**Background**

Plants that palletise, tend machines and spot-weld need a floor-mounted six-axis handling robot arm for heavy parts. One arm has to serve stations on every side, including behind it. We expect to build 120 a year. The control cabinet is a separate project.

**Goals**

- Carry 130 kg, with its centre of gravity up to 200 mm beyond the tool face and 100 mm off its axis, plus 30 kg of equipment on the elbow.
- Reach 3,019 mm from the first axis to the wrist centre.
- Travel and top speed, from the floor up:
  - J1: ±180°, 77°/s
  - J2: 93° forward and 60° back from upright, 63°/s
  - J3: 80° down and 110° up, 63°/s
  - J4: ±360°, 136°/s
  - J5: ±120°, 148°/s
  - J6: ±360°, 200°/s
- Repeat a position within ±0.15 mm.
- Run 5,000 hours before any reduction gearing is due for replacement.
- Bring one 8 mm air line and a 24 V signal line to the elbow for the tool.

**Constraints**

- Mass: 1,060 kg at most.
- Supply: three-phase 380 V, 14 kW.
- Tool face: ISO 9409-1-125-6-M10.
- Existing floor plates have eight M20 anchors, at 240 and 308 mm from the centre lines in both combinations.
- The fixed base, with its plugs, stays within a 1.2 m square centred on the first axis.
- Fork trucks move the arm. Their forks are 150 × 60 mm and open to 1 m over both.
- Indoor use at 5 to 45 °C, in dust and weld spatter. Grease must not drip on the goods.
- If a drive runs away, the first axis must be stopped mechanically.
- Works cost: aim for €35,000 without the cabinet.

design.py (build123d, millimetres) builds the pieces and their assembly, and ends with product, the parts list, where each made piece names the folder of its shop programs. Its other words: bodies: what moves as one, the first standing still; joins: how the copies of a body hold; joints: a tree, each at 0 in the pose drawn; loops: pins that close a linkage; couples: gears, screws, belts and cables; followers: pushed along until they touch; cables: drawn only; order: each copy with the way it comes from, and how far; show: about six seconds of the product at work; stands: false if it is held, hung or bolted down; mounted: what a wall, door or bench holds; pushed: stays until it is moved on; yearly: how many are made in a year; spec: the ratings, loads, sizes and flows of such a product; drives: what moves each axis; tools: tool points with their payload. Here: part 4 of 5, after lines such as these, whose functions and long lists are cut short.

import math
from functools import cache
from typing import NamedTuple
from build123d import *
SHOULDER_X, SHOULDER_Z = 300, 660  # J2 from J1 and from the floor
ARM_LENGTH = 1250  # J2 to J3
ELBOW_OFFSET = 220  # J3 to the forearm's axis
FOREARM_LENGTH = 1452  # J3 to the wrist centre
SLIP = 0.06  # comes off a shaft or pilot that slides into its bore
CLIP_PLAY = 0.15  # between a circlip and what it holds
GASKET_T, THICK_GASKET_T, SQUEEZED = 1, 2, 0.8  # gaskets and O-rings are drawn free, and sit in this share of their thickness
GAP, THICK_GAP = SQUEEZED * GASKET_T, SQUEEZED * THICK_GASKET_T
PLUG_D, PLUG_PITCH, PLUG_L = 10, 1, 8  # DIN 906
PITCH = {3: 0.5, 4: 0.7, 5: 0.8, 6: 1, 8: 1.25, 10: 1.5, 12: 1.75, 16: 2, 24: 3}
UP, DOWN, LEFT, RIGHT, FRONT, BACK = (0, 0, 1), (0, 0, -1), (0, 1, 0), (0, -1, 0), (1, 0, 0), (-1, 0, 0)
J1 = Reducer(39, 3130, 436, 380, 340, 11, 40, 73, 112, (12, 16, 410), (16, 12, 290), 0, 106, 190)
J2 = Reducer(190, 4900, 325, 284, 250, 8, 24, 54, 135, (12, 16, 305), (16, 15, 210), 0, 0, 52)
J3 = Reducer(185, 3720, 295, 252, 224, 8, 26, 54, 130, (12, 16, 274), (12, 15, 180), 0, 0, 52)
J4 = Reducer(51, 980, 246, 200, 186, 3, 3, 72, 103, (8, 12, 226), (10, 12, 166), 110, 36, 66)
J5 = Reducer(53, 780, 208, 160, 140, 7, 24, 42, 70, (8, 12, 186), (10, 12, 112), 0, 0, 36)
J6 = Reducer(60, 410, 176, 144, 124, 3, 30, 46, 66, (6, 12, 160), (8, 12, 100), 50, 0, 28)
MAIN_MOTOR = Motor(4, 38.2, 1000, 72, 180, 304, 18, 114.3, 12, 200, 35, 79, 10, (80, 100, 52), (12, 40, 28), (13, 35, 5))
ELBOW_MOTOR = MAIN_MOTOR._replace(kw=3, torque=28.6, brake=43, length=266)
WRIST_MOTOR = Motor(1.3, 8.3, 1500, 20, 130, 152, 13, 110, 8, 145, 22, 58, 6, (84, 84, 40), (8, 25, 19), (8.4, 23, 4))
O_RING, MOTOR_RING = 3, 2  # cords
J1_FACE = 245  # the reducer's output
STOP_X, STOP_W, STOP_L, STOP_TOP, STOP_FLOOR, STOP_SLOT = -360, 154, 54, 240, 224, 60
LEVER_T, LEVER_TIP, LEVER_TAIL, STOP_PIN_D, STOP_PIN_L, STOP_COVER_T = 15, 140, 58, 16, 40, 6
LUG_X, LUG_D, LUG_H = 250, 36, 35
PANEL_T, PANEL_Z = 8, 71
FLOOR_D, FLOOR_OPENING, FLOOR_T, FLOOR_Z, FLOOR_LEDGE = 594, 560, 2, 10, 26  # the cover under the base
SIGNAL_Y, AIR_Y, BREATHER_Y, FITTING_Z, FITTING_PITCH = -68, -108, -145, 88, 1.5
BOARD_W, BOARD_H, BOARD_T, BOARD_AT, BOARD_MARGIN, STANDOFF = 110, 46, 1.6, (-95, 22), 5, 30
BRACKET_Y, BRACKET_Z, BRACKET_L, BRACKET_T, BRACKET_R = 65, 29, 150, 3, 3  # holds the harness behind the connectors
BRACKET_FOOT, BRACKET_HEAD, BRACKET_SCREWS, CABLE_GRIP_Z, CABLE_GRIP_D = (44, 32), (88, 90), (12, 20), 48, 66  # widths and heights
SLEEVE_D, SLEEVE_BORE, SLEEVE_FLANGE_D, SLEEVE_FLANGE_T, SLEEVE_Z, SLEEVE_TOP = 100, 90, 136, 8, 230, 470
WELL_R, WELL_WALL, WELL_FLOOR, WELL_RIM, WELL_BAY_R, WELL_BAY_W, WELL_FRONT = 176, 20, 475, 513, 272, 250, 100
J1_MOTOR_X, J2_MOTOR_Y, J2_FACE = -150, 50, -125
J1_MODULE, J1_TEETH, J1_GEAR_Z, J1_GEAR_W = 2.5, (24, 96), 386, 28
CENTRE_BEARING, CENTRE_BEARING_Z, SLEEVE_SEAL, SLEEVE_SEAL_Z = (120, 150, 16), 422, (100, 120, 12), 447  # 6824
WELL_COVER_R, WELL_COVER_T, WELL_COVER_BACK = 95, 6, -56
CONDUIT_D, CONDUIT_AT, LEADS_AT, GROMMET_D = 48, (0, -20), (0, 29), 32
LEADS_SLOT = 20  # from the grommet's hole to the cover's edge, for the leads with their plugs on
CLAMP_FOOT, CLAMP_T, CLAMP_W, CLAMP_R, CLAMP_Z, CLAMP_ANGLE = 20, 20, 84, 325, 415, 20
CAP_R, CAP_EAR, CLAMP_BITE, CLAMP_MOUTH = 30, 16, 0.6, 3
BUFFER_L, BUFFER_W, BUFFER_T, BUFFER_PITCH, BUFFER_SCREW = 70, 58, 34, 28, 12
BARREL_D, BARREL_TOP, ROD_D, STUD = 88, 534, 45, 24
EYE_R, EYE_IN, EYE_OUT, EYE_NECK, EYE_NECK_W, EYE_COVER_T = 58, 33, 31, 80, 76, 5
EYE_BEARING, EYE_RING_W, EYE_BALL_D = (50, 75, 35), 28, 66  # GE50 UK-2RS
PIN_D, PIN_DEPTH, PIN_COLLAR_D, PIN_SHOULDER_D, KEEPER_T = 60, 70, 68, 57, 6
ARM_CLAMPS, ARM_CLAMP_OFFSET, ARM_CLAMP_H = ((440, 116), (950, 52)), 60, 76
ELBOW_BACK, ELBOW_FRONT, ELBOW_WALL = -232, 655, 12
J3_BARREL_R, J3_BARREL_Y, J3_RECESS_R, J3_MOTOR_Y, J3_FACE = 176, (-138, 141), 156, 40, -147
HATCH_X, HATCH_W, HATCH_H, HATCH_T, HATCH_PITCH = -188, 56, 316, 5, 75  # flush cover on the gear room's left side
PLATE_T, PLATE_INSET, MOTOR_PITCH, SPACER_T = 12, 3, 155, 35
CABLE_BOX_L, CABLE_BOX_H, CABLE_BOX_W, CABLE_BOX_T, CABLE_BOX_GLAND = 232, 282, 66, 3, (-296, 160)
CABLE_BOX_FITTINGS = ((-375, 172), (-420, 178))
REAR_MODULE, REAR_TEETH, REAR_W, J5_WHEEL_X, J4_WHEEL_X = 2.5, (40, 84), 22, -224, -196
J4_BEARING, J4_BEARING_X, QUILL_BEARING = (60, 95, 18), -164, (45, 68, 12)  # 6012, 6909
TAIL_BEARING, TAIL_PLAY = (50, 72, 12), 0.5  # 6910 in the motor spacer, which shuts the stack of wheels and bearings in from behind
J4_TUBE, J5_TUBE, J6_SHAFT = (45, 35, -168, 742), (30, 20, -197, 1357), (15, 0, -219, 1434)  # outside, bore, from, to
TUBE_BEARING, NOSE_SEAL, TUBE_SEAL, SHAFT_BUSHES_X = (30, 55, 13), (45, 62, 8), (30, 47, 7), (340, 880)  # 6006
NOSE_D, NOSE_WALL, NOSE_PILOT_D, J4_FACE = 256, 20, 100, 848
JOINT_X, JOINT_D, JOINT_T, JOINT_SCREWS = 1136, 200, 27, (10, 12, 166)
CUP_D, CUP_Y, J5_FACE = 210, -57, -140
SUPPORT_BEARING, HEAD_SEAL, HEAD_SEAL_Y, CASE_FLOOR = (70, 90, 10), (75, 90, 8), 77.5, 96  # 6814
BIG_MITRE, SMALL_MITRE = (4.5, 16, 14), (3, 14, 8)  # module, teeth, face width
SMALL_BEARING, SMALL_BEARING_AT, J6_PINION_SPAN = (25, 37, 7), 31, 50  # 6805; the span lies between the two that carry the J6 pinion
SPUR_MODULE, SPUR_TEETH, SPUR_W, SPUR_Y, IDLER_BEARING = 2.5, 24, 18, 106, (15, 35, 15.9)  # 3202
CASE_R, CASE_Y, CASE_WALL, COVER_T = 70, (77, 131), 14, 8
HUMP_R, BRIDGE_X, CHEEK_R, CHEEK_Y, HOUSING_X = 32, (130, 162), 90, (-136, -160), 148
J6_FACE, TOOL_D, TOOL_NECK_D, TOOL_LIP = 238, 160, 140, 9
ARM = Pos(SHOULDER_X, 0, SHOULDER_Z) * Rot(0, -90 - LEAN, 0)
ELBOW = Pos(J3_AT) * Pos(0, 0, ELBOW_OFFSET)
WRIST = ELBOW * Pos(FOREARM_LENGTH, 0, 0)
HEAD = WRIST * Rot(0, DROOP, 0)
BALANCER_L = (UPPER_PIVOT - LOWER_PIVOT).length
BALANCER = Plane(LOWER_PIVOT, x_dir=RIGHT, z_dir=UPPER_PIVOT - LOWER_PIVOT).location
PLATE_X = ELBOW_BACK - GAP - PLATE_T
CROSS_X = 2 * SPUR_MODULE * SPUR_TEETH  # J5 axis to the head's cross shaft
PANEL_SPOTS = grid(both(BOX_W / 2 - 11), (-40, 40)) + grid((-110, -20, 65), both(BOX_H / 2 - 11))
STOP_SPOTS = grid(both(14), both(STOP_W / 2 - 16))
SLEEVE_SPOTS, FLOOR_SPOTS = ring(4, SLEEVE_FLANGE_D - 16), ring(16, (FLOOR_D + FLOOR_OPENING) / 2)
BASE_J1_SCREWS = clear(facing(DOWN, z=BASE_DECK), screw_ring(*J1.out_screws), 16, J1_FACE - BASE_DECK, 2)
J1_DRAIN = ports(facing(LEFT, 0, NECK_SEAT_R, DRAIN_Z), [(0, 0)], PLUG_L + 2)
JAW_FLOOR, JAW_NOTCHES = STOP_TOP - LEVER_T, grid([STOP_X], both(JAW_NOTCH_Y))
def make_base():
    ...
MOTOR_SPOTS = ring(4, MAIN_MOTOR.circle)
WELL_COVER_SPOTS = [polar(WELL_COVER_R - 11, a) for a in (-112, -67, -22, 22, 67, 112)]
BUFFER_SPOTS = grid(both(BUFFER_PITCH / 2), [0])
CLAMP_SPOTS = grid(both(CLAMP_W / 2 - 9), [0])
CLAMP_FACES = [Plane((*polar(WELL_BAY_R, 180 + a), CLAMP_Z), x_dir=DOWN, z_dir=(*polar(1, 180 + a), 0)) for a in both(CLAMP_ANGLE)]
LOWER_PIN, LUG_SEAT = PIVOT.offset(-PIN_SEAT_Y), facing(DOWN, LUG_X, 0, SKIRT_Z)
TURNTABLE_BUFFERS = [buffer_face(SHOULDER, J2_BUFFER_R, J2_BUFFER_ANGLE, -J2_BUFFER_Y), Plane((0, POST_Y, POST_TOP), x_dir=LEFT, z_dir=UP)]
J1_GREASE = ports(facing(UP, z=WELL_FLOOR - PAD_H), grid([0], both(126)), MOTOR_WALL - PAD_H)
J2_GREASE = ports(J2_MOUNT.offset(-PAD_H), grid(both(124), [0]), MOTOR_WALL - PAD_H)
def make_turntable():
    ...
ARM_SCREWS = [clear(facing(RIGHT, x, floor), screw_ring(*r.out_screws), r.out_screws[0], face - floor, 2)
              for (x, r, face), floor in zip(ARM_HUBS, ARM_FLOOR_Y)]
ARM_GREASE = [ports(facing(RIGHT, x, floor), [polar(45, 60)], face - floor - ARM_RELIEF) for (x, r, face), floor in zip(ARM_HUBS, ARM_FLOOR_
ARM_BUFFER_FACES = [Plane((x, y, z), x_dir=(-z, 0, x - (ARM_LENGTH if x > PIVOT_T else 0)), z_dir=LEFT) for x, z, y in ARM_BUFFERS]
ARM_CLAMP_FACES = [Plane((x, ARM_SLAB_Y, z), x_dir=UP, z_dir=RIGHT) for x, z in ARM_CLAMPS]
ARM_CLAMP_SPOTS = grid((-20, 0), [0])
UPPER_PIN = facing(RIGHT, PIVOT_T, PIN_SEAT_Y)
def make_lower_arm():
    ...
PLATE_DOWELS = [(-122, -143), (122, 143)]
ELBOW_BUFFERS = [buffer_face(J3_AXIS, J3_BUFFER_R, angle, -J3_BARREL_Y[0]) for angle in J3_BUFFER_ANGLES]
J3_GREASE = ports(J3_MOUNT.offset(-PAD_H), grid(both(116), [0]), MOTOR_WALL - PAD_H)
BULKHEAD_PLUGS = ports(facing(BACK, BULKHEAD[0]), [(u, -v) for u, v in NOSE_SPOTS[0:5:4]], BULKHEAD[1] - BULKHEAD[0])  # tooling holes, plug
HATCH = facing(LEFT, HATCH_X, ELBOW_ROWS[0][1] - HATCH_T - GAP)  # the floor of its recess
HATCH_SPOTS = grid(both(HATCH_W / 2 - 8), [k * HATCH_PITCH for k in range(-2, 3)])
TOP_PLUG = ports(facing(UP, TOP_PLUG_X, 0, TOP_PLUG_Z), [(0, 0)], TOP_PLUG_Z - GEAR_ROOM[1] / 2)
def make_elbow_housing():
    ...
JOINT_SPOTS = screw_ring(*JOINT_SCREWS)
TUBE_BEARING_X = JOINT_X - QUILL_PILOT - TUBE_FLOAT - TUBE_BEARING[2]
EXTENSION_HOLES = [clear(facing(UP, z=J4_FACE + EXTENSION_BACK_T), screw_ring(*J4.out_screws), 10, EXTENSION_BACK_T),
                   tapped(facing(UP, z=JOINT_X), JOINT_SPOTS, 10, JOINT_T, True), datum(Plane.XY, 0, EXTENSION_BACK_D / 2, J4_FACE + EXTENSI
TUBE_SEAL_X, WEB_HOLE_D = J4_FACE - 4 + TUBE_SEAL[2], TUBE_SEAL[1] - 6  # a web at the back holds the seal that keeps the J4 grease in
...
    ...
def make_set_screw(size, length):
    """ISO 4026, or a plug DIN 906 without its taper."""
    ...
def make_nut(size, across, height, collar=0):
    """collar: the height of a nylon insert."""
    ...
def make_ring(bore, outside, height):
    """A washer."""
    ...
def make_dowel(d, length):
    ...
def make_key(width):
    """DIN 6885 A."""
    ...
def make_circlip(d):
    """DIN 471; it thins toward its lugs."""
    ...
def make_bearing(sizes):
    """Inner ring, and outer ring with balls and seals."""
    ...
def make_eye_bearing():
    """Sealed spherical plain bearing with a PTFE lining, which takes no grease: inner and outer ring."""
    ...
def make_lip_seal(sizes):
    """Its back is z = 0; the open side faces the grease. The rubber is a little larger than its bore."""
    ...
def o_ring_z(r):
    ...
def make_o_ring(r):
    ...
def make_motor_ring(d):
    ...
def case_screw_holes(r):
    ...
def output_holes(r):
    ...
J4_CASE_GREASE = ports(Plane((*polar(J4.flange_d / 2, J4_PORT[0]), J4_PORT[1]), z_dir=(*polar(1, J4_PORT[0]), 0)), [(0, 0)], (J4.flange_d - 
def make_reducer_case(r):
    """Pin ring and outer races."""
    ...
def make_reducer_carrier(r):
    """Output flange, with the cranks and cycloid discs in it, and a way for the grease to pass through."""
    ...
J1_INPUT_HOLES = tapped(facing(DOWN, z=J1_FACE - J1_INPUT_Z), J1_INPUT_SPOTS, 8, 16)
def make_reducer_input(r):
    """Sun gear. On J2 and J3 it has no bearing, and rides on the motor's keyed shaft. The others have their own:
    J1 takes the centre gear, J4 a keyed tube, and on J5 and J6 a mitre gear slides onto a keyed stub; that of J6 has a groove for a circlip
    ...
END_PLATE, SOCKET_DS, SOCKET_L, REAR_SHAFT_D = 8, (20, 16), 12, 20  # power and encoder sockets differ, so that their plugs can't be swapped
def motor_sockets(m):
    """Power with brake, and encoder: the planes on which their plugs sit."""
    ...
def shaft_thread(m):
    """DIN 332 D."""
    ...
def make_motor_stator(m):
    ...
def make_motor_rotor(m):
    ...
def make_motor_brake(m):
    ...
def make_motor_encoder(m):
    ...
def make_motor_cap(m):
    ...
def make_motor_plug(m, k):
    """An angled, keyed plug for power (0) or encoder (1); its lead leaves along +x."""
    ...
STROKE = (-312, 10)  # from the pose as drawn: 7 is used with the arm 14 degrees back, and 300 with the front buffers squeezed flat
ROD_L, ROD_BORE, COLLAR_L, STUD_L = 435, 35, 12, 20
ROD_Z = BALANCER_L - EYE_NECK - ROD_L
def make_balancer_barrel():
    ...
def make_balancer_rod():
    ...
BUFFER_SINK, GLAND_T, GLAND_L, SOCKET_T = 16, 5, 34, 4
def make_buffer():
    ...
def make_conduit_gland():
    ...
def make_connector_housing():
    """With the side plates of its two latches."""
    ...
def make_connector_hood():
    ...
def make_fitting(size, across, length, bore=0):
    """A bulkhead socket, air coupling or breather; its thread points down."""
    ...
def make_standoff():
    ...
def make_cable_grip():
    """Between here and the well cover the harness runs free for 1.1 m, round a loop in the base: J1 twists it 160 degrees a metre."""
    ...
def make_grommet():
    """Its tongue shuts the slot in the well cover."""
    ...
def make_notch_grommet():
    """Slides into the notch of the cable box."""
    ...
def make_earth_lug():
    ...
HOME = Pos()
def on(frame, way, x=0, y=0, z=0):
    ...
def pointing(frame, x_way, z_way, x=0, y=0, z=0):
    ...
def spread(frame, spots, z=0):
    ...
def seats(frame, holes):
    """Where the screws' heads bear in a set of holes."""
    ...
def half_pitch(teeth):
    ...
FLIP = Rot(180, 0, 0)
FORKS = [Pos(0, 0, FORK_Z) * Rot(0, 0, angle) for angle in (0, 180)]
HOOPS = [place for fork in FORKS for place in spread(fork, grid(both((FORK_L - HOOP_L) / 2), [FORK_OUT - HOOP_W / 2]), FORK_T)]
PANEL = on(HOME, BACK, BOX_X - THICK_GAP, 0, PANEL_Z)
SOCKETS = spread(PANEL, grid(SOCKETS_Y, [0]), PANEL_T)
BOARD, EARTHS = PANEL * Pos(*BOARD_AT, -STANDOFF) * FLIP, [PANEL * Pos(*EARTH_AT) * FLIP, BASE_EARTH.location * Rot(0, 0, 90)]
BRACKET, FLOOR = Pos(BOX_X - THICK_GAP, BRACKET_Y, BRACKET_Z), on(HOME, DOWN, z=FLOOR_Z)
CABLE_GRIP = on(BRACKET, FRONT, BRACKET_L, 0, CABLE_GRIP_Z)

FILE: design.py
SLEEVE, STOP, LUG = Pos(0, 0, SLEEVE_Z), Pos(STOP_X, 0, STOP_FLOOR), LUG_SEAT.location
JAWS = [Pos(STOP_X, 0, JAW_FLOOR) * Rot(0, 0, angle) for angle in (0, 180)]
STOP_COVER, WELL_COVER = Pos(STOP_X, 0, STOP_TOP), Pos(0, 0, WELL_FLOOR)
BUFFERS = {"turntable": [face.location for face in TURNTABLE_BUFFERS], "lower arm": [ARM * face.location for face in ARM_BUFFER_FACES],
           "elbow": [ELBOW * face.location for face in ELBOW_BUFFERS]}
CLAMPS, ARM_CLAMPS_AT = [face.location for face in CLAMP_FACES], [ARM * face.location for face in ARM_CLAMP_FACES]

CAPS = [place * Pos(0, 0, CLAMP_OUT) for place in CLAMPS] + [place * Pos(ARM_CLAMP_OFFSET, 0, ARM_CLAMP_H) for place in ARM_CLAMPS_AT]
GLANDS = [WELL_COVER * Pos(*CONDUIT_AT, WELL_COVER_T), pointing(ELBOW, UP, RIGHT, CABLE_BOX_GLAND[0], BOX_WALL_Y, CABLE_BOX_GLAND[1])]
BOX_SIDE, HATCH_AT = on(ELBOW, RIGHT, y=BOX_WALL_Y), ELBOW * HATCH.location * Pos(0, 0, GAP)
SIGNAL_SOCKETS = [PANEL * Pos(SIGNAL_Y, FITTING_V, PANEL_T), BOX_SIDE * Pos(*CABLE_BOX_FITTINGS[0])]
AIR_FITTINGS = [PANEL * Pos(AIR_Y, FITTING_V, PANEL_T), BOX_SIDE * Pos(*CABLE_BOX_FITTINGS[1])]
BEHIND_WALL = Pos(0, 0, -CABLE_BOX_T) * FLIP
PINS = [LOWER_PIN.location, ARM * UPPER_PIN.location]
KEEPERS = [pin * Pos(0, 0, PIN_COLLAR + EYE_BEARING[2]) for pin in PINS]
EYES = [pointing(BALANCER, UP, FRONT), pointing(BALANCER, DOWN, FRONT, z=BALANCER_L)]
EYE_COVERS = [eye * Pos(0, 0, EYE_OUT) for eye in EYES]
FOREARM, MOTOR_PLATE, NOSE, QUILL = on(ELBOW, FRONT), on(ELBOW, FRONT, PLATE_X), on(ELBOW, FRONT, ELBOW_FRONT), on(WRIST, FRONT)
CHEEK, GEAR_COVER, IDLER_POST = on(HEAD, RIGHT, y=CHEEK_Y[0]), on(HEAD, LEFT, y=CASE_Y[1] + GAP), on(HEAD, LEFT, CROSS_X / 2, CASE_FLOOR)
DOWEL_L, DOWELS = 24, spread(MOTOR_PLATE, PLATE_DOWELS) + spread(CHEEK, CHEEK_DOWELS, -12)

# Motors J1 to J6, and how far their power and encoder plugs are turned on their sockets.
MOTOR_TYPES = [MAIN_MOTOR, MAIN_MOTOR, ELBOW_MOTOR, WRIST_MOTOR, WRIST_MOTOR, WRIST_MOTOR]
MOTORS = [pointing(HOME, LEFT, DOWN, J1_MOTOR_X, 0, WELL_FLOOR), pointing(HOME, DOWN, RIGHT, SHOULDER_X, J2_MOTOR_Y, SHOULDER_Z),
          pointing(ELBOW, DOWN, RIGHT, 0, J3_MOTOR_Y, -ELBOW_OFFSET),
          MOTOR_PLATE * Pos(0, MOTOR_PITCH), MOTOR_PLATE * Pos(0, -MOTOR_PITCH), MOTOR_PLATE * Pos(0, 0, -SPACER_T)]
MOTOR_RINGS = [place * Pos(0, 0, SQUEEZED * MOTOR_RING / 2) for place in (*MOTORS, MOTOR_PLATE)]
PLUG_TURNS = [(90, 45), (150, 150), (150, 150), (180, 180), (0, 0), (0, 0)]
MOTOR_PLUGS = [[place * socket.location * Rot(0, 0, turn) for socket, turn in zip(motor_sockets(m), turns)] for m, place, turns in zip(MOTOR_TYPES, MOTORS, PLUG_TURNS)]

# The gear trains, each gear turned so that its teeth face the gaps of its mate.
CENTRE_GEAR_AT = Pos(0, 0, J1_INPUT_Z)
J6_LINE = FOREARM * half_pitch(SMALL_MITRE[1])
ROTORS = [Pos(J1_MOTOR_X, 0, WELL_FLOOR) * half_pitch(J1_TEETH[0]) * FLIP, MOTORS[1], MOTORS[2],
          MOTORS[3] * half_pitch(REAR_TEETH[0]), MOTORS[4] * half_pitch(REAR_TEETH[0]), J6_LINE * Pos(0, 0, PLATE_X - SPACER_T)]
PINIONS = [ROTORS[0] * Pos(0, 0, PINION_GAP[0]), *[rotor * Pos(0, 0, PINION_GAP[1]) for rotor in ROTORS[3:5]]]  # J1, J4, J5
END_WASHERS = [ROTORS[0] * Pos(0, 0, MAIN_MOTOR.shaft_length + PINION_WEB[0]), *[rotor * Pos(0, 0, WRIST_MOTOR.shaft_length + PINION_WEB[1]) for rotor in ROTORS[3:5]]]
J4_WHEEL_AT, J5_WHEEL_AT, COUPLING = FOREARM * Pos(0, 0, J4_WHEEL_X), FOREARM * Pos(0, 0, J5_WHEEL_X), J6_LINE * Pos(0, 0, COUPLING_X)
BEVEL_PINION, BEVEL_WHEEL = on(WRIST, BACK), pointing(WRIST, BACK, RIGHT) * half_pitch(BIG_MITRE[1])
CROSS_SHAFTS = [on(WRIST, LEFT), on(HEAD, LEFT, CROSS_X)]
J6_PINION, SMALL_MITRES = J6_LINE * Pos(0, 0, FOREARM_LENGTH) * FLIP, [*CROSS_SHAFTS, on(HEAD, FRONT, CROSS_X) * half_pitch(SMALL_MITRE[1])]
IDLER_AT = on(HEAD, LEFT, CROSS_X / 2, SPUR_Y) * half_pitch(SPUR_TEETH)
WIDE_KEYS = [FOREARM * key_face(tube[0], 6, z).location for tube, keys in ((J4_TUBE, J4_KEYS), (J5_TUBE, J5_KEYS)) for z in keys]
SMALL_KEYS = [line * key_face(J6_SHAFT[0], 5, z).location for line, keys in ((J6_LINE, J6_KEYS), *zip(CROSS_SHAFTS, [CROSS_KEYS] * 2)) for z in keys]

# Reducers J1 to J6: case, carrier, input.
REDUCER_TYPES = [J1, J2, J3, J4, J5, J6]
CASES = [on(HOME, DOWN, z=J1_FACE), on(HOME, RIGHT, SHOULDER_X, J2_FACE, SHOULDER_Z), on(ELBOW, RIGHT, 0, J3_FACE, -ELBOW_OFFSET),
         on(ELBOW, FRONT, J4_FACE), on(WRIST, RIGHT, y=J5_FACE), on(HEAD, FRONT, J6_FACE)]
CARRIERS = [CASES[0], on(ARM, RIGHT, 0, J2_FACE), on(ARM, RIGHT, ARM_LENGTH, J3_FACE), CASES[3], on(HEAD, RIGHT, y=J5_FACE), CASES[5]]
INPUTS = [CASES[0], MOTORS[1] * Pos(0, 0, J2_MOTOR_Y - J2_FACE), MOTORS[2] * Pos(0, 0, J3_MOTOR_Y - J3_FACE), CASES[3],
          BEVEL_WHEEL * Pos(0, 0, -J5_FACE), SMALL_MITRES[2] * Pos(0, 0, J6_FACE - CROSS_X)]
O_RINGS = [case * Pos(0, 0, o_ring_z(r)) for case, r in zip(CASES, REDUCER_TYPES)]

SET_SCREW_L = 6
SET_SCREWS = [on(hub, BACK, -shaft / 2 - SET_SCREW_L, 0, hole.face.origin.Z) for hub, shaft, hole in (
    (J4_WHEEL_AT, J4_TUBE[0] - SLIP, *J4_WHEEL.holes), (J5_WHEEL_AT, J5_TUBE[0] - SLIP, *J5_WHEEL.holes), (BEVEL_WHEEL, BEVEL_WHEEL_KEY[0] - SLIP / 2, BEVEL_WHEEL_HOLE),
    (COUPLING, WRIST_MOTOR.shaft_d - SLIP / 2, COUPLING_HOLES[0]), (COUPLING, J6_SHAFT[0] - SLIP, COUPLING_HOLES[1]))]
# The gear rooms are filled with fluid reducer grease, NLGI 00: in at one plug, until it comes out clean at the other.
GREASE_PLUGS = {room: [place for holes in sets for place in seats(frame, holes)] for room, frame, sets in (
    ("base", HOME, [J1_DRAIN]), ("turntable", HOME, [J1_GREASE, J2_GREASE]), ("lower arm", ARM, ARM_GREASE), ("bulkhead", ELBOW, [BULKHEAD_PLUGS]), ("elbow", ELBOW, [J3_GREASE, TOP_PLUG]),
    ("motor plate", MOTOR_PLATE, MOTOR_PLATE_HOLES[2:3]), ("nose", NOSE, J4_GREASE), ("forearm", WRIST, J5_GREASE), ("head", HEAD, J6_GREASE),
    ("gear cover", GEAR_COVER, GEAR_COVER_HOLES[1:]), ("J4 case", CASES[3], [J4_CASE_GREASE]), ("cheek", CHEEK, [CHEEK_GREASE]), ("flange", CASES[5], [TOOL_GREASE]))}

BEARING_SIZES = {"6824": CENTRE_BEARING, "6012": J4_BEARING, "6909": QUILL_BEARING, "6910": TAIL_BEARING, "6006": TUBE_BEARING, "6814": SUPPORT_BEARING, "6805": SMALL_BEARING, "3202": IDLER_BEARING}
BEARINGS = {  # place, the piece in the inner ring, the piece round the outer ring
    "6824": [(Pos(0, 0, CENTRE_BEARING_Z), "Centre gear-1", "Turntable-1")],
    "6012": [(FOREARM * Pos(0, 0, J4_BEARING_X), "J4 wheel-1", "Elbow housing-1")],
    "6909": [(J4_WHEEL_AT, "J5 wheel-1", "J4 wheel-1"), *[(QUILL * Pos(0, 0, QUILL_STEP + k * QUILL_BEARING[2]), "Bevel pinion-1", "Bevel quill-1") for k in (0, 1)]],
    "6910": [(J5_WHEEL_AT * Pos(0, 0, J5_TAIL), "J5 wheel-1", "Motor spacer-1")],
    "6006": [(FOREARM * Pos(0, 0, TUBE_BEARING_X), "J5 tube-1", "Extension-1")],
    "6814": [(on(WRIST, LEFT, y=CASE_FLOOR - SUPPORT_BEARING[2]), "Wrist body-1", "Head-1")],
    "6805": [*[(BEVEL_PINION * Pos(0, 0, z), "J6 pinion-1", "Bevel pinion-1") for z in (J6_PINION_TAIL, SMALL_BEARING_AT)],
             *[(shaft * Pos(0, 0, z), inner, f"Cartridge-{k}") for k, shaft in enumerate(CROSS_SHAFTS, 1)
               for z, inner in ((SMALL_BEARING_AT, f"Small mitre gear-{k}"), (CARTRIDGE_END - SMALL_W, f"Wrist gear-{k}"))]],
    "3202": [(IDLER_AT, "Idler post-1", "Idler gear-1")]}

WASHER = (6.4, 18, 1.6)
# All screws and set screws go in with anaerobic locker, which also seals the holes that are tapped through. Bare flanges that close
# a grease room (reducer outputs, sleeve, nose, wrist flange) get anaerobic flange sealant. Neither is a piece
FASTENINGS = {  # screw size, length, body, heads
    "fork plates": (12, 35, "base", [place for fork in FORKS for place in seats(fork, *FORK_PLATE_HOLES)]),
    "connector plate": (6, 20, "base", spread(PANEL, PANEL_SPOTS, PANEL_T)),
    "connectors": (4, 12, "base", spread(PANEL, SOCKET_SPOTS, PANEL_T + SOCKET_T)),
    "board": (3, 6, "base", spread(BOARD, BOARD_SPOTS, BOARD_T)),
    "plate earth": (6, 8, "base", [EARTHS[0] * Pos(0, 0, 1)]),
    "base earth": (6, 10, "base", [EARTHS[1] * Pos(0, 0, 1)]),
    "bracket": (5, 10, "base", spread(on(BRACKET, FRONT), BRACKET_SPOTS, BRACKET_T)),
    "floor cover": (5, 12, "base", spread(FLOOR, FLOOR_SPOTS, THICK_GAP + FLOOR_T)),
    "sleeve": (6, 16, "base", seats(SLEEVE, *SLEEVE_HOLES)),
    "J1 output": (16, 55, "base", seats(HOME, BASE_J1_SCREWS)),
    "centre gear": (8, 55, "J1 input", seats(CENTRE_GEAR_AT, *CENTRE_GEAR.holes)),
    "J1 case": (12, 55, "turntable", seats(CASES[0], case_screw_holes(J1))),
    "J1 pinion": (*MAIN_MOTOR.end_screw[:2], "J1 rotor", [END_WASHERS[0] * Pos(0, 0, MAIN_MOTOR.washer[2])]),
    **{f"J{axis} pinion": (*WRIST_MOTOR.end_screw[:2], f"J{axis} rotor", [place * Pos(0, 0, WRIST_MOTOR.washer[2])]) for axis, place in zip((4, 5), END_WASHERS[1:])},
    "lug": (12, 100, "turntable", [LUG * Pos(0, 0, LUG_H - LUG_SINK)]),
    "well cover": (6, 16, "turntable", spread(WELL_COVER, WELL_COVER_SPOTS, WELL_COVER_T)),
    "well gland": (5, 10, "turntable", spread(GLANDS[0], GLAND_SPOTS, GLAND_T)),
    "J1 motor": (12, 40, "turntable", spread(MOTORS[0] * FLIP, MOTOR_SPOTS, MAIN_MOTOR.flange)),
    "J2 motor": (12, 40, "turntable", spread(MOTORS[1] * FLIP, MOTOR_SPOTS, MAIN_MOTOR.flange)),
    "J2 case": (12, 50, "turntable", seats(CASES[1], case_screw_holes(J2))),
    "J2 output": (16, 55, "lower arm", seats(ARM, ARM_SCREWS[0])),
    "J3 output": (12, 45, "lower arm", seats(ARM, ARM_SCREWS[1])),
    **{f"{body} buffers": (BUFFER_SCREW, 40 if body == "elbow" else 35, body, [head for place in places for head in spread(place, BUFFER_SPOTS, BUFFER_T - BUFFER_SINK)])
       for body, places in BUFFERS.items()},
    "conduit clamps": (6, 80, "turntable", [head for place in CAPS[:2] for head in spread(place, CLAMP_SPOTS, CAP_EAR)]),
    "arm caps": (6, 30, "lower arm", [head for place in CAPS[2:] for head in spread(place, CLAMP_SPOTS, CAP_EAR)]),
    "arm clamps": (6, 30, "lower arm", [head for place in ARM_CLAMPS_AT for head in spread(place, ARM_CLAMP_SPOTS, CLAMP_FOOT)]),
    "lower keeper": (10, 160, "turntable", [KEEPERS[0] * Pos(0, 0, KEEPER_T)]),
    "upper keeper": (10, 160, "lower arm", [KEEPERS[1] * Pos(0, 0, KEEPER_T)]),
    "lower eye cover": (5, 16, "barrel", seats(EYE_COVERS[0], *EYE_COVER_HOLES)),
    "upper eye cover": (5, 16, "rod", seats(EYE_COVERS[1], *EYE_COVER_HOLES)),
    "J3 case": (12, 50, "elbow", seats(CASES[2], case_screw_holes(J3))),
    "J3 motor": (12, 40, "elbow", spread(MOTORS[2] * FLIP, MOTOR_SPOTS, ELBOW_MOTOR.flange)),
    "motor plate": (6, 20, "elbow", seats(MOTOR_PLATE, MOTOR_PLATE_HOLES[0])),
    "J4 and J5 motors": (8, 25, "elbow", [head for place in MOTORS[3:5] for head in spread(place * FLIP, WRIST_MOTOR_SPOTS, WRIST_MOTOR.flange)]),
    "J6 motor": (8, 60, "elbow", spread(MOTORS[5] * FLIP, WRIST_MOTOR_SPOTS, WRIST_MOTOR.flange)),
    "hatch": (4, 16, "elbow", spread(HATCH_AT, HATCH_SPOTS, HATCH_T)),
    "cable box": (5, 16, "elbow", spread(BOX_SIDE, BOX_SIDE_SPOTS) + spread(ELBOW, BOX_TOP_SPOTS, BOX_TOP)),
    "box gland": (5, 16, "elbow", spread(GLANDS[1], GLAND_SPOTS, GLAND_T)),
    "nose": (10, 45, "elbow", seats(NOSE, NOSE_HOLES[0])),
    "J4 case": (8, 80, "elbow", seats(CASES[3], case_screw_holes(J4))),
    "J4 output": (10, 35, "forearm", seats(FOREARM, EXTENSION_HOLES[0])),
    "wrist flange": (10, 50, "forearm", spread(FOREARM, JOINT_SPOTS, JOINT_X + JOINT_T)),
    "quill": (5, 16, "forearm", seats(QUILL, *QUILL_HOLES)),
    "cartridge 1": (5, 16, "forearm", seats(CROSS_SHAFTS[0], *CARTRIDGE_HOLES)),
    "J5 case": (8, 30, "forearm", seats(CASES[4], case_screw_holes(J5))),
    "J5 output": (10, 25, "head", seats(CHEEK, CHEEK_HOLES[0])),
    "cheek": (10, 30, "head", seats(CHEEK, CHEEK_HOLES[1])),
    "cartridge 2": (5, 16, "head", seats(CROSS_SHAFTS[1], *CARTRIDGE_HOLES)),
    "idler": (6, 45, "head", [IDLER_AT * Pos(0, 0, IDLER_BEARING[2] + WASHER[2])]),
    "gear cover": (5, 16, "head", seats(GEAR_COVER, GEAR_COVER_HOLES[0])),
    "J6 case": (6, 25, "head", seats(CASES[5], case_screw_holes(J6))),
    "tool flange": (8, 30, "flange", seats(CASES[5], TOOL_HOLES[0]))}


def heads(size, length):
    return [head for fastening in FASTENINGS.values() if fastening[:2] == (size, length) for head in fastening[3]]


def joined(lists):
    return [item for items in lists for item in items]


if __name__ == "__main__":
    fork_plate, fork_hoop, buffer, standoff = make_fork_plate(), make_fork_hoop(), make_buffer(), make_standoff()
    housing, hood, gland, clamp, arm_clamp = make_connector_housing(), make_connector_hood(), make_conduit_gland(), make_conduit_clamp(), make_arm_clamp()
    pin, keeper, eye, eye_cover, eye_bearing = make_balancer_pin(), make_pin_keeper(), make_balancer_eye(), make_eye_cover(), make_eye_bearing()
    wrist_gear, small_mitre, cross_shaft, cartridge = make_wrist_gear(), make_small_mitre_gear(), make_cross_shaft(), make_cartridge()
    shaft_bush, earth_lug, jaw, cap, shim = make_shaft_bush(), make_earth_lug(), make_stop_jaw(), make_clamp_cap(), make_cartridge_shim()
    assembly = Compound(children=[
        HOME * make_base(),  # Base-1
        *[place * fork_plate for place in FORKS],  # Fork plate
        *[place * fork_hoop for place in HOOPS],  # Fork hoop
        PANEL * Pos(0, 0, -THICK_GAP) * make_connector_gasket(),  # Connector gasket-1
        PANEL * make_connector_plate(),  # Connector plate-1
        *[place * housing for place in SOCKETS],  # Connector housing
        *[place * hood for place in SOCKETS],  # Connector hood
        *[place * make_fitting(16, 24, 44) for place in SIGNAL_SOCKETS[:1]],  # Signal plug
        *[place * make_fitting(16, 22, 18) for place in SIGNAL_SOCKETS[1:]],  # Signal socket
        *[place * make_fitting(12, 17, 18, 6) for place in AIR_FITTINGS],  # Air fitting
        PANEL * Pos(BREATHER_Y, FITTING_V, PANEL_T) * make_fitting(12, 17, 14),  # Breather-1
        *[place * standoff for place in spread(BOARD, BOARD_SPOTS, -STANDOFF)],  # Standoff
        BOARD * make_battery_board(),  # Battery board-1
        STOP_COVER * Pos(0, 0, -STOP_PIN_L) * make_dowel(STOP_PIN_D, STOP_PIN_L),  # Stop pin-1
        STOP * make_stop_lever(),  # Stop lever-1
        *[place * jaw for place in JAWS],  # Stop jaw
        STOP_COVER * make_stop_cover(),  # Stop cover-1
        *[place * make_countersunk_screw(6, 16) for place in spread(STOP_COVER, STOP_SPOTS, STOP_COVER_T)],  # Countersunk screw
        SLEEVE * make_cable_sleeve(),  # Cable sleeve-1
        BRACKET * make_harness_bracket(),  # Harness bracket-1
        CABLE_GRIP * make_cable_grip(),  # Cable grip-1
        *[place * earth_lug for place in EARTHS],  # Earth lug
        FLOOR * make_floor_gasket(),  # Floor gasket-1
        FLOOR * Pos(0, 0, THICK_GAP) * make_floor_cover(),  # Floor cover-1

        HOME * make_turntable(),  # Turntable-1
        LUG * make_stop_lug(),  # Stop lug-1
        CENTRE_GEAR_AT * make_centre_gear(),  # Centre gear-1
        PINIONS[0] * make_j1_pinion(),  # J1 pinion-1
        END_WASHERS[0] * make_ring(*MAIN_MOTOR.washer),  # End washer M12-1
        Pos(0, 0, SLEEVE_SEAL_Z + SLEEVE_SEAL[2]) * FLIP * make_lip_seal(SLEEVE_SEAL),  # Sleeve seal-1
        WELL_COVER * make_well_cover(),  # Well cover-1
        WELL_COVER * Pos(*LEADS_AT, WELL_COVER_T) * make_grommet(),  # Grommet-1
        *[place * gland for place in GLANDS],  # Conduit gland
        *[place * Rot(90, 0, 0) * clamp for place in CLAMPS],  # Conduit clamp
        *[place * Rot(90, 0, 0) * cap for place in CAPS],  # Clamp cap
        *[place * buffer for place in joined(BUFFERS.values())],  # Buffer

        ARM * make_lower_arm(),  # Lower arm-1
        *[place * Rot(90, 0, 0) * arm_clamp for place in ARM_CLAMPS_AT],  # Arm clamp
        *[place * pin for place in PINS],  # Balancer pin
        *[place * keeper for place in KEEPERS],  # Pin keeper
        *[place * eye for place in EYES],  # Balancer eye
        *[place * eye_cover for place in EYE_COVERS],  # Eye cover
        *[place * eye_bearing[0] for place in EYES],  # Eye bearing inner
        *[place * eye_bearing[1] for place in EYES],  # Eye bearing outer
        BALANCER * make_balancer_barrel(),  # Balancer barrel-1
        BALANCER * Pos(0, 0, ROD_Z) * make_balancer_rod(),  # Balancer rod-1

        ELBOW * make_elbow_housing(),  # Elbow housing-1
        FOREARM * Pos(0, 0, ELBOW_BACK - GASKET_T) * make_plate_gasket(),  # Plate gasket-1
        MOTOR_PLATE * make_motor_plate(),  # Motor plate-1
        MOTOR_PLATE * make_motor_spacer(),  # Motor spacer-1
        ELBOW * HATCH.location * make_hatch_gasket(),  # Hatch gasket-1
        HATCH_AT * make_hatch(),  # Hatch-1
        ELBOW * make_cable_box(),  # Cable box-1
        ELBOW * Pos(0, 0, BOX_BOTTOM) * make_notch_grommet(),  # Notch grommet-1
        NOSE * make_nose(),  # Nose-1
        NOSE * Pos(0, 0, NOSE_WALL - NOSE_SEAL[2] - 1) * make_lip_seal(NOSE_SEAL),  # Nose seal-1
        PINIONS[1] * make_j4_pinion(),  # J4 pinion-1
        PINIONS[2] * make_j5_pinion(),  # J5 pinion-1
        *[place * make_ring(*WRIST_MOTOR.washer) for place in END_WASHERS[1:]],  # End washer M8
        J4_WHEEL_AT * make_j4_wheel(),  # J4 wheel-1
        J5_WHEEL_AT * make_j5_wheel(),  # J5 wheel-1
        COUPLING * make_coupling(),  # Coupling-1
        FOREARM * Pos(0, 0, J4_TUBE[2]) * make_j4_tube(),  # J4 tube-1

        FOREARM * Pos(0, 0, J5_TUBE[2]) * make_j5_tube(),  # J5 tube-1
        J6_LINE * Pos(0, 0, J6_SHAFT[2]) * make_j6_shaft(),  # J6 shaft-1
        *[J6_LINE * Pos(0, 0, x) * shaft_bush for x in SHAFT_BUSHES_X],  # Shaft bush

        FOREARM * make_extension(),  # Extension-1
        FOREARM * Pos(0, 0, TUBE_SEAL_X) * FLIP * make_lip_seal(TUBE_SEAL),  # Tube seal-1
        WRIST * make_wrist_body(),  # Wrist body-1
        QUILL * make_bevel_quill(),  # Bevel quill-1
        QUILL * Pos(0, 0, QUILL_FACE) * make_quill_shim(),  # Quill shim-1
        BEVEL_PINION * make_bevel_pinion(),  # Bevel pinion-1
        BEVEL_WHEEL * make_bevel_wheel(),  # Bevel wheel-1
        J6_PINION * make_j6_pinion(),  # J6 pinion-1
        *[place * small_mitre for place in SMALL_MITRES],  # Small mitre gear
        *[place * cartridge for place in CROSS_SHAFTS],  # Cartridge
        *[place * Pos(0, 0, CASE_FLOOR) * shim for place in CROSS_SHAFTS],  # Cartridge shim
        *[place * cross_shaft for place in CROSS_SHAFTS],  # Cross shaft
        *[place * Pos(0, 0, SPUR_Y) * wrist_gear for place in CROSS_SHAFTS],  # Wrist gear
        HEAD * make_head(),  # Head-1
        on(HEAD, LEFT, y=HEAD_SEAL_Y) * make_lip_seal(HEAD_SEAL),  # Head seal-1
        CHEEK * make_cheek(),  # Cheek-1
        IDLER_POST * make_idler_post(),  # Idler post-1
        IDLER_AT * make_idler_gear(),  # Idler gear-1
        GEAR_COVER * Pos(0, 0, -GAP) * make_cover_gasket(),  # Cover gasket-1
        GEAR_COVER * make_gear_cover(),  # Gear cover-1
        CASES[5] * make_tool_flange(),  # Tool flange-1

        *[place * make_motor_stator(MAIN_MOTOR) for place in MOTORS[:2]],  # Main motor stator
        *[place * make_motor_rotor(MAIN_MOTOR) for place in ROTORS[:2]],  # Main motor rotor
        *[place * make_motor_brake(MAIN_MOTOR) for place in MOTORS[:2]],  # Main motor brake
        *[place * make_motor_encoder(MAIN_MOTOR) for place in MOTORS[:2]],  # Main motor encoder
        *[place * make_motor_cap(MAIN_MOTOR) for place in MOTORS[:2]],  # Main motor cap
        MOTORS[2] * make_motor_stator(ELBOW_MOTOR),  # Elbow motor stator-1
        ROTORS[2] * make_motor_rotor(ELBOW_MOTOR),  # Elbow motor rotor-1
        MOTORS[2] * make_motor_brake(ELBOW_MOTOR),  # Elbow motor brake-1
        MOTORS[2] * make_motor_encoder(ELBOW_MOTOR),  # Elbow motor encoder-1
        MOTORS[2] * make_motor_cap(ELBOW_MOTOR),  # Elbow motor cap-1
        *[place * make_motor_stator(WRIST_MOTOR) for place in MOTORS[3:]],  # Wrist motor stator
        *[place * make_motor_rotor(WRIST_MOTOR) for place in ROTORS[3:]],  # Wrist motor rotor
        *[place * make_motor_brake(WRIST_MOTOR) for place in MOTORS[3:]],  # Wrist motor brake
        *[place * make_motor_encoder(WRIST_MOTOR) for place in MOTORS[3:]],  # Wrist motor encoder
        *[place * make_motor_cap(WRIST_MOTOR) for place in MOTORS[3:]],  # Wrist motor cap
        *[place * make_motor_plug(MAIN_MOTOR, 0) for place, _ in MOTOR_PLUGS[:3]],  # Large plug
        *[place * make_motor_plug(MAIN_MOTOR, 1) for _, place in MOTOR_PLUGS[:3]],  # Large encoder plug
        *[place * make_motor_plug(WRIST_MOTOR, 0) for place, _ in MOTOR_PLUGS[3:]],  # Small plug
        *[place * make_motor_plug(WRIST_MOTOR, 1) for _, place in MOTOR_PLUGS[3:]],  # Small encoder plug
        *[place * make_motor_ring(MAIN_MOTOR.pilot_d) for place in MOTOR_RINGS[:3]],  # Large motor O-ring
        *[place * make_motor_ring(WRIST_MOTOR.pilot_d) for place in MOTOR_RINGS[3:]],  # Small motor O-ring

        CASES[0] * make_reducer_case(J1),  # J1 reducer case-1
        CARRIERS[0] * make_reducer_carrier(J1),  # J1 reducer carrier-1
        INPUTS[0] * make_reducer_input(J1),  # J1 reducer input-1
        O_RINGS[0] * make_o_ring(J1),  # J1 O-ring-1
        CASES[1] * make_reducer_case(J2),  # J2 reducer case-1
        CARRIERS[1] * make_reducer_carrier(J2),  # J2 reducer carrier-1
        INPUTS[1] * make_reducer_input(J2),  # J2 reducer input-1
        O_RINGS[1] * make_o_ring(J2),  # J2 O-ring-1
        CASES[2] * make_reducer_case(J3),  # J3 reducer case-1
        CARRIERS[2] * make_reducer_carrier(J3),  # J3 reducer carrier-1
        INPUTS[2] * make_reducer_input(J3),  # J3 reducer input-1
        O_RINGS[2] * make_o_ring(J3),  # J3 O-ring-1
        CASES[3] * make_reducer_case(J4),  # J4 reducer case-1
        CARRIERS[3] * make_reducer_carrier(J4),  # J4 reducer carrier-1
        INPUTS[3] * make_reducer_input(J4),  # J4 reducer input-1
        O_RINGS[3] * make_o_ring(J4),  # J4 O-ring-1
        CASES[4] * make_reducer_case(J5),  # J5 reducer case-1
        CARRIERS[4] * make_reducer_carrier(J5),  # J5 reducer carrier-1
        INPUTS[4] * make_reducer_input(J5),  # J5 reducer input-1
        O_RINGS[4] * make_o_ring(J5),  # J5 O-ring-1
        CASES[5] * make_reducer_case(J6),  # J6 reducer case-1
        CARRIERS[5] * make_reducer_carrier(J6),  # J6 reducer carrier-1
        INPUTS[5] * make_reducer_input(J6),  # J6 reducer input-1
        O_RINGS[5] * make_o_ring(J6),  # J6 O-ring-1

        *[place * make_bearing(CENTRE_BEARING)[0] for place, *_ in BEARINGS["6824"]],  # Bearing 6824 inner
        *[place * make_bearing(CENTRE_BEARING)[1] for place, *_ in BEARINGS["6824"]],  # Bearing 6824 outer
        *[place * make_bearing(J4_BEARING)[0] for place, *_ in BEARINGS["6012"]],  # Bearing 6012 inner
        *[place * make_bearing(J4_BEARING)[1] for place, *_ in BEARINGS["6012"]],  # Bearing 6012 outer
        *[place * make_bearing(QUILL_BEARING)[0] for place, *_ in BEARINGS["6909"]],  # Bearing 6909 inner
        *[place * make_bearing(QUILL_BEARING)[1] for place, *_ in BEARINGS["6909"]],  # Bearing 6909 outer
        *[place * make_bearing(TAIL_BEARING)[0] for place, *_ in BEARINGS["6910"]],  # Bearing 6910 inner
        *[place * make_bearing(TAIL_BEARING)[1] for place, *_ in BEARINGS["6910"]],  # Bearing 6910 outer
        *[place * make_bearing(TUBE_BEARING)[0] for place, *_ in BEARINGS["6006"]],  # Bearing 6006 inner
        *[place * make_bearing(TUBE_BEARING)[1] for place, *_ in BEARINGS["6006"]],  # Bearing 6006 outer
        *[place * make_bearing(SUPPORT_BEARING)[0] for place, *_ in BEARINGS["6814"]],  # Bearing 6814 inner
        *[place * make_bearing(SUPPORT_BEARING)[1] for place, *_ in BEARINGS["6814"]],  # Bearing 6814 outer
        *[place * make_bearing(SMALL_BEARING)[0] for place, *_ in BEARINGS["6805"]],  # Bearing 6805 inner
        *[place * make_bearing(SMALL_BEARING)[1] for place, *_ in BEARINGS["6805"]],  # Bearing 6805 outer
        *[place * make_bearing(IDLER_BEARING)[0] for place, *_ in BEARINGS["3202"]],  # Bearing 3202 inner
        *[place * make_bearing(IDLER_BEARING)[1] for place, *_ in BEARINGS["3202"]],  # Bearing 3202 outer
        FOREARM * Pos(0, 0, J4_BEARING_X + J4_BEARING[2] + CLIP_PLAY) * make_circlip(60),  # Circlip 60-1
        BEVEL_PINION * Pos(0, 0, CLIP_PLAY - QUILL_STEP) * make_circlip(45),  # Circlip 45-1
        J6_PINION * Pos(0, 0, J6_PINION_CLIP) * make_circlip(25),  # Circlip 25-1
        *[place * Pos(0, 0, SPUR_END + CLIP_PLAY) * make_circlip(15) for place in CROSS_SHAFTS],  # Circlip 15
        SMALL_MITRES[2] * Pos(0, 0, SMALL_FRONT - CLIP_PLAY) * FLIP * make_circlip(15),  # Circlip 15-3
        *[place * make_key(6) for place in WIDE_KEYS],  # Key 6x6
        *[place * make_key(5) for place in SMALL_KEYS],  # Key 5x5
        *[place * make_dowel(8, DOWEL_L) for place in DOWELS],  # Dowel
        *[place * make_set_screw(6, SET_SCREW_L) for place in SET_SCREWS[:-1]],  # Set screw M6
        SET_SCREWS[-1] * make_set_screw(5, SET_SCREW_L),  # Set screw M5-1
        *[place * Pos(0, 0, -0.3) * make_set_screw(PLUG_D, PLUG_L) for place in joined(GREASE_PLUGS.values())],  # Grease plug
        IDLER_AT * Pos(0, 0, IDLER_BEARING[2]) * make_ring(*WASHER),  # Washer-1
        *[place * make_nut(5, 8, 4.7, 1.5) for place in spread(GLANDS[1] * BEHIND_WALL, GLAND_SPOTS)],  # Nut M5
        AIR_FITTINGS[1] * BEHIND_WALL * make_nut(12, 18, 6),  # Nut M12-1
        SIGNAL_SOCKETS[1] * BEHIND_WALL * make_nut(16, 24, 8),  # Nut M16-1
        *[place * make_screw(3, 6) for place in heads(3, 6)],  # Screw M3x6
        *[place * make_screw(4, 12) for place in heads(4, 12)],  # Screw M4x12
        *[place * make_screw(4, 16) for place in heads(4, 16)],  # Screw M4x16
        *[place * make_screw(5, 10) for place in heads(5, 10)],  # Screw M5x10
        *[place * make_screw(5, 12) for place in heads(5, 12)],  # Screw M5x12
        *[place * make_screw(5, 16) for place in heads(5, 16)],  # Screw M5x16
        *[place * make_screw(6, 8) for place in heads(6, 8)],  # Screw M6x8
        *[place * make_screw(6, 10) for place in heads(6, 10)],  # Screw M6x10
        *[place * make_screw(6, 16) for place in heads(6, 16)],  # Screw M6x16
        *[place * make_screw(6, 20) for place in heads(6, 20)],  # Screw M6x20
        *[place * make_screw(6, 25) for place in heads(6, 25)],  # Screw M6x25
        *[place * make_screw(6, 30) for place in heads(6, 30)],  # Screw M6x30
        *[place * make_screw(6, 45) for place in heads(6, 45)],  # Screw M6x45
        *[place * make_screw(6, 80) for place in heads(6, 80)],  # Screw M6x80
        *[place * make_screw(8, 25) for place in heads(8, 25)],  # Screw M8x25
        *[place * make_screw(8, 30) for place in heads(8, 30)],  # Screw M8x30
        *[place * make_screw(8, 55) for place in heads(8, 55)],  # Screw M8x55
        *[place * make_screw(8, 60) for place in heads(8, 60)],  # Screw M8x60
        *[place * make_screw(8, 80) for place in heads(8, 80)],  # Screw M8x80
        *[place * make_screw(10, 25) for place in heads(10, 25)],  # Screw M10x25
        *[place * make_screw(10, 30) for place in heads(10, 30)],  # Screw M10x30
        *[place * make_screw(10, 35) for place in heads(10, 35)],  # Screw M10x35
        *[place * make_screw(10, 45) for place in heads(10, 45)],  # Screw M10x45
        *[place * make_screw(10, 50) for place in heads(10, 50)],  # Screw M10x50
        *[place * make_screw(10, 160) for place in heads(10, 160)],  # Screw M10x160
        *[place * make_screw(12, 35) for place in heads(12, 35)],  # Screw M12x35
        *[place * make_screw(12, 40) for place in heads(12, 40)],  # Screw M12x40
        *[place * make_screw(12, 45) for place in heads(12, 45)],  # Screw M12x45
        *[place * make_screw(12, 50) for place in heads(12, 50)],  # Screw M12x50
        *[place * make_screw(12, 55) for place in heads(12, 55)],  # Screw M12x55
        *[place * make_screw(12, 100) for place in heads(12, 100)],  # Screw M12x100
        *[place * make_screw(16, 55) for place in heads(16, 55)],  # Screw M16x55
    ])


# ================================================================ the product
TEAL, GREY, SLATE, CREAM = "#147e90 paint", "#4a4a4e paint", "#565a68 paint", "#ddd3b0"
IRON, CAST_ALLOY, ALLOY, MILD, GEAR_STEEL = "ductile iron", "aluminium A356", "aluminium 6061-T6", "mild steel S235", "case-hardening steel 16MnCr5"
C45, TOUGH_STEEL, WEAR_STEEL, BRONZE = "steel C45", "alloy steel 42CrMo4", "wear steel 450 HB", "sintered bronze"
# The foundry stress-relieves the iron (GJS-500-7) and heat-treats the A356 to T6, and 42CrMo4 is bought quenched and tempered
MADE = {  # material, finish, the pieces
    (IRON, TEAL): ["Base", "Turntable", "Lower arm", "Wrist body", "Head"],
    (CAST_ALLOY, TEAL): ["Elbow housing", "Extension"],
    (ALLOY, TEAL): ["Nose", "Gear cover"],
    ("aluminium 7075-T6", TEAL): ["Cheek"],
    (MILD, TEAL): ["Connector plate", "Stop cover", "Cable box", "Hatch"],
    (MILD, GREY): ["Fork plate", "Fork hoop", "Well cover"],
    (MILD, "zinc steel"): ["Floor cover", "Harness bracket"],
    (WEAR_STEEL, GREY): ["Stop lever", "Stop jaw"],
    (ALLOY, GREY): ["Motor plate", "Motor spacer", "Eye cover", "Conduit clamp", "Arm clamp", "Clamp cap"],
    (C45, GREY): ["Balancer eye"],
    (TOUGH_STEEL, f"{CREAM} paint"): ["Stop lug"],
    (TOUGH_STEEL, "blackened steel"): ["Tool flange", "Balancer pin"],
    (C45, "blackened steel"): ["Pin keeper"],
    (C45, "steel"): ["Cable sleeve", "Cartridge", "Idler post", "Coupling"],
    (BRONZE, "bronze"): ["Shaft bush"],
    (ALLOY, "aluminium"): ["Bevel quill"],
    (TOUGH_STEEL, "steel"): ["J4 tube", "J5 tube", "J6 shaft", "Cross shaft"],
    (GEAR_STEEL, "steel"): ["J1 pinion", "Centre gear", "J4 pinion", "J5 pinion", "J4 wheel", "J5 wheel", "Bevel pinion", "Bevel wheel", "Small mitre gear", "Wrist gear", "Idler gear", "J6 pinion"],
    ("stainless steel 304", "steel"): ["Quill shim", "Cartridge shim"],
    ("rubber NBR", "black rubber"): ["Connector gasket", "Floor gasket", "Hatch gasket", "Plate gasket", "Cover gasket"],
    ("FR4", "green"): ["Battery board"]}


def xyz(frame, x=0, y=0, z=0):
    return [round(c, 3) for c in (frame * Pos(x, y, z)).position]


def towards(frame, way=UP):
    return [round(c, 6) + 0 for c in ((frame * Pos(way)).position - frame.position).normalized()]


def copies(name, *numbers):
    return [f"{name}-{k}" for k in numbers]


def first(*names):
    return [f"{name}-1" for name in names]


def thread(male, d, start, end, pitch=None):
    return {"male": male, "d": d, "pitch": pitch or PITCH[d], "from": start, "to": end}


def female(holes):
    return [thread(False, holes.d, xyz(holes.face.location, u, v), xyz(holes.face.location, u, v, -holes.depth), holes.pitch) for u, v in holes.spots]


def bought(name, material, finish, grams=None, threads=()):
    return {"bought": name, "material": material, "finish": finish, **({"grams": grams} if grams else {}), **({"threads": list(threads)} if threads else {})}


def motor_pieces(title, m, grams, paint, cap_paint):
    name = f"AC servo motor 380 V {m.kw} kW {m.torque} N m at {m.rpm} rpm, flange {m.side}, with shaft seal, 24 V brake of {m.brake} N m, thermistor and multi-turn absolute encoder"
    power, signal = ([thread(True, d, xyz(face.location), xyz(face.location, z=SOCKET_L), 1)] for d, face in zip(SOCKET_DS, motor_sockets(m)))
    parts = (("stator", "steel", paint, 0.62, power), ("rotor", "steel", "steel", 0.24, female(shaft_thread(m))), ("brake", "steel", "zinc steel", 0.1, ()),
             ("encoder", "ABS", "black plastic", 0.01, ()), ("cap", "aluminium A380", cap_paint, 0.03, signal))
    return {f"{title} {part}": bought(name, material, finish, round(share * grams), threads) for part, material, finish, share, threads in parts}


def reducer_pieces(title, r, grams):
    name = f"cycloidal reducer {r.ratio}:1, {r.torque} N m, flange {r.flange_d}, with main bearings and output seal" + ", hollow" * bool(r.hollow_d)
    return {f"{title} reducer case": bought(name, "steel", TEAL, round(0.4 * grams), female(J4_CASE_GREASE) if r == J4 else ()),
            f"{title} reducer carrier": bought(name, "steel", TEAL, round(0.55 * grams), female(output_holes(r))),
            f"{title} reducer input": bought(name, "steel", "steel", threads=female(J1_INPUT_HOLES) if r == J1 else ()),
            f"{title} O-ring": {"bought": f"ORING {r.body_d - 1.8 * O_RING:g}x{O_RING}", "material": "rubber NBR"}}


def fitting(name, size, finish, grams):
    return bought(name, "brass C360", finish, grams, [thread(True, size, [0, 0, 0], [0, 0, -12], FITTING_PITCH)])


def plug_thread(k):
    return [thread(False, SOCKET_DS[k], [0, 0, 0.5], [0, 0, SOCKET_L], 1)]


BALANCER_NAME = f"nitrogen gas spring {BARREL_D}/{ROD_D}, stroke {STROKE[1] - STROKE[0]}, 24 kN rising to 30.5 kN, with filling valve"  # fitted empty, then charged to 150 bar
PIECES = {
    **{name: {"folder": name.lower().replace(" ", "_"), "material": material, "finish": finish} for (material, finish), names in MADE.items() for name in names},
    **motor_pieces("Main motor", MAIN_MOTOR, 26000, "#17171a paint", SLATE),
    **motor_pieces("Elbow motor", ELBOW_MOTOR, 21000, "#17171a paint", SLATE),
    **motor_pieces("Wrist motor", WRIST_MOTOR, 8000, GREY, GREY),
    **{name: piece for k, (r, kg) in enumerate(zip(REDUCER_TYPES, (80, 57, 44, 20, 9, 6)), 1) for name, piece in reducer_pieces(f"J{k}", r, 1000 * kg).items()},
    **{f"Bearing {code} {side}": bought(f"{'double-row' if code == '3202' else 'deep groove'} ball bearing {code}-2RS, {' x '.join(map(str, sizes))}", "bearing steel 100Cr6", "steel")
       for code, sizes in BEARING_SIZES.items() for side in ("inner", "outer")},
    **{f"Eye bearing {side}": bought(f"spherical plain bearing GE50 UK-2RS, sealed and maintenance-free, {' x '.join(map(str, EYE_BEARING))}", "bearing steel 100Cr6", "blackened steel") for side in ("inner", "outer")},
    **{f"Screw M{size}x{length}": {"bought": f"ISO4762 M{size}x{length}", "finish": "blackened steel"} for size, length, *_ in FASTENINGS.values()},
    **{f"Circlip {d}": {**bought(f"external circlip DIN471 {d} x {t}", "spring steel", "blackened steel"), "flexible": True} for d, (_, t) in CIRCLIPS.items()},
    **{f"Key {w}x{w}": bought(f"parallel key DIN6885 A {w} x {w} x {KEY_L}", C45, "steel") for w in (5, 6)},
    **{f"{size} plug": bought(f"angled circular servo plug, keyed, 630 V {amps} A, with earth and brake pair", "zinc", SLATE, grams, plug_thread(0))
       for size, amps, grams in (("Large", 46, 160), ("Small", 23, 80))},
    **{f"{size} encoder plug": bought("angled circular encoder plug, keyed and screened, 10 poles, 30 V 1 A", "zinc", SLATE, grams, plug_thread(1)) for size, grams in (("Large", 120), ("Small", 60))},
    **{name: bought(f"radial shaft seal NBR {' x '.join(map(str, sizes))}", "rubber NBR", "black rubber")
       for name, sizes in (("Sleeve seal", SLEEVE_SEAL), ("Nose seal", NOSE_SEAL), ("Tube seal", TUBE_SEAL), ("Head seal", HEAD_SEAL))},
    **{f"End washer M{m.end_screw[0]}": bought(f"hardened washer DIN6340 {' x '.join(map(str, m.washer))}", C45, "blackened steel") for m in (MAIN_MOTOR, WRIST_MOTOR)},
    "Balancer barrel": bought(BALANCER_NAME, "steel", "#55501c paint", threads=[thread(True, STUD, [0, 0, EYE_NECK], [0, 0, EYE_NECK - STUD_L])]),
    "Balancer rod": bought(BALANCER_NAME, "steel", "chrome", threads=[thread(True, STUD, [0, 0, ROD_L], [0, 0, ROD_L + STUD_L])]),
    "Buffer": bought(f"polyurethane stop buffer {BUFFER_L} x {BUFFER_W} x {BUFFER_T} with steel inserts", "TPU", f"{CREAM} plastic", 130),
    **{f"{size} motor O-ring": {"bought": f"ORING {m.pilot_d}x{MOTOR_RING}", "material": "rubber NBR"} for size, m in (("Large", MAIN_MOTOR), ("Small", WRIST_MOTOR))},
    **{f"Connector {part}": bought("heavy-duty connector set size 16B, bulkhead housing and latching hood with seal and modular inserts, 500 V, 40 A and 16 A", "aluminium A380", "#9a9a9e paint", grams)
       for part, grams in (("housing", 220), ("hood", 330))},
    "Conduit gland": bought(f"flanged fitting for corrugated conduit of {CONDUIT_D} outside, with strain relief", "PA6", "#4a4a4e plastic", 60),
    "Signal plug": fitting("circular connector M16, 12 poles, 24 V 2 A, bulkhead socket with plug", 16, "nickel", 70),
    "Signal socket": fitting("circular connector M16, 12 poles, 24 V 2 A, bulkhead socket", 16, "nickel", 35),
    "Air fitting": fitting("bulkhead push-in fitting M12x1.5 for tube 8, 10 bar", 12, "nickel", 25),
    "Breather": fitting("screw-in breather vent M12x1.5 with membrane", 12, "nickel", 18),
    "Standoff": bought(f"male-female hexagon standoff M3 x {STANDOFF} + 6", "brass C360", "brass", threads=[
        thread(True, 3, [0, 0, 0], [0, 0, -6]), thread(False, 3, [0, 0, STANDOFF], [0, 0, STANDOFF - 8])]),
    "Cable grip": bought(f"split multi-cable grommet and cord grip for a hole of {CABLE_GRIP_D}", "rubber NBR", "black rubber"),
    "Grommet": bought(f"split multi-cable grommet and cord grip for a hole of {GROMMET_D} with a slot of {LEADS_SLOT}", "rubber NBR", "black rubber"),
    "Notch grommet": bought("slide-in multi-cable grommet and cord grip for a notch of 82 x 48", "rubber NBR", "black rubber"),
    "Grease plug": bought(f"taper screw plug DIN906 M{PLUG_D}x{PLUG_PITCH}, steel, hexagon socket 5", MILD, "blackened steel", 3.9, [thread(True, PLUG_D, [0, 0, 0], [0, 0, -PLUG_L], PLUG_PITCH)]),
    "Earth lug": bought("ring terminal M6 for 4 mm2, with serrated lock face", "copper", "tin"),
    "Washer": bought("large washer ISO7093 M6, 18 x 1.6", "steel", "zinc steel"),
    "Stop pin": {"bought": f"ISO2338 {STOP_PIN_D}x{STOP_PIN_L}"}, "Dowel": {"bought": f"ISO2338 8x{DOWEL_L}"},
    "Set screw M6": {"bought": f"ISO4026 M6x{SET_SCREW_L}"}, "Set screw M5": {"bought": f"ISO4026 M5x{SET_SCREW_L}"},
    "Countersunk screw": {"bought": "ISO10642 M6x16", "finish": "blackened steel"},
    "Nut M5": {"bought": "ISO7040 M5"}, "Nut M12": {"bought": "ISO4035 M12x1.5"}, "Nut M16": {"bought": "ISO4035 M16x1.5"}}


def numbered(name, groups):
    """The copies' names for each group of places, counted on from group to group."""
    numbers = iter(range(1, 1000))
    return {key: [f"{name}-{next(numbers)}" for _ in places] for key, places in groups.items()}


SCREW_NAMES = {key: names for size, length, *_ in FASTENINGS.values()
               for key, names in numbered(f"Screw M{size}x{length}", {k: f[3] for k, f in FASTENINGS.items() if f[:2] == (size, length)}).items()}
BUFFER_NAMES, PLUG_NAMES = numbered("Buffer", BUFFERS), numbered("Grease plug", GREASE_PLUGS)
MOTOR_NAMES = [("Main", 1), ("Main", 2), ("Elbow", 1), ("Wrist", 1), ("Wrist", 2), ("Wrist", 3)]


def motor(axis, parts=("stator", "rotor", "brake", "encoder", "cap")):
    title, k = MOTOR_NAMES[axis - 1]
    return [f"{title} motor {part}-{k}" for part in parts]


def plugs(axis):
    return [f"{'Large' if axis < 4 else 'Small'} {kind}-{(axis - 1) % 3 + 1}" for kind in ("plug", "encoder plug")]


def still(*axes):
    """All of the motors that doesn't turn."""
    return joined(motor(axis, ("stator", "brake", "encoder", "cap")) + plugs(axis) for axis in axes)


def motor_ring(k):
    """Those of the six motors, then that of the spacer."""
    return f"Large motor O-ring-{k}" if k < 4 else f"Small motor O-ring-{k - 3}"


def reducer(axis):
    return first(*[f"J{axis} reducer {part}" for part in ("case", "carrier", "input")])


def bearing(code, k=1):
    return [f"Bearing {code} {side}-{k}" for side in ("inner", "outer")]


RING_SEATS = [(ring_name, seat) for code, places in BEARINGS.items() for k, (_, *pair) in enumerate(places, 1) for ring_name, seat in zip(bearing(code, k), pair)]
BODIES = {
    "base": [*first("Base", "J1 reducer carrier")],
    "stop lever": first("Stop lever"),
    "turntable": [*first("Turntable", "Stop lug", "J1 reducer case", "J2 reducer case", "J1 O-ring", "J2 O-ring", "Sleeve seal", "Well cover", "Grommet", "Conduit gland",
                         "Balancer pin", "Pin keeper", "Eye bearing inner"), *copies("Conduit clamp", 1, 2), *copies("Clamp cap", 1, 2), *still(1, 2), *map(motor_ring, (1, 2))],
    "J1 input": first("J1 reducer input", "Centre gear"),
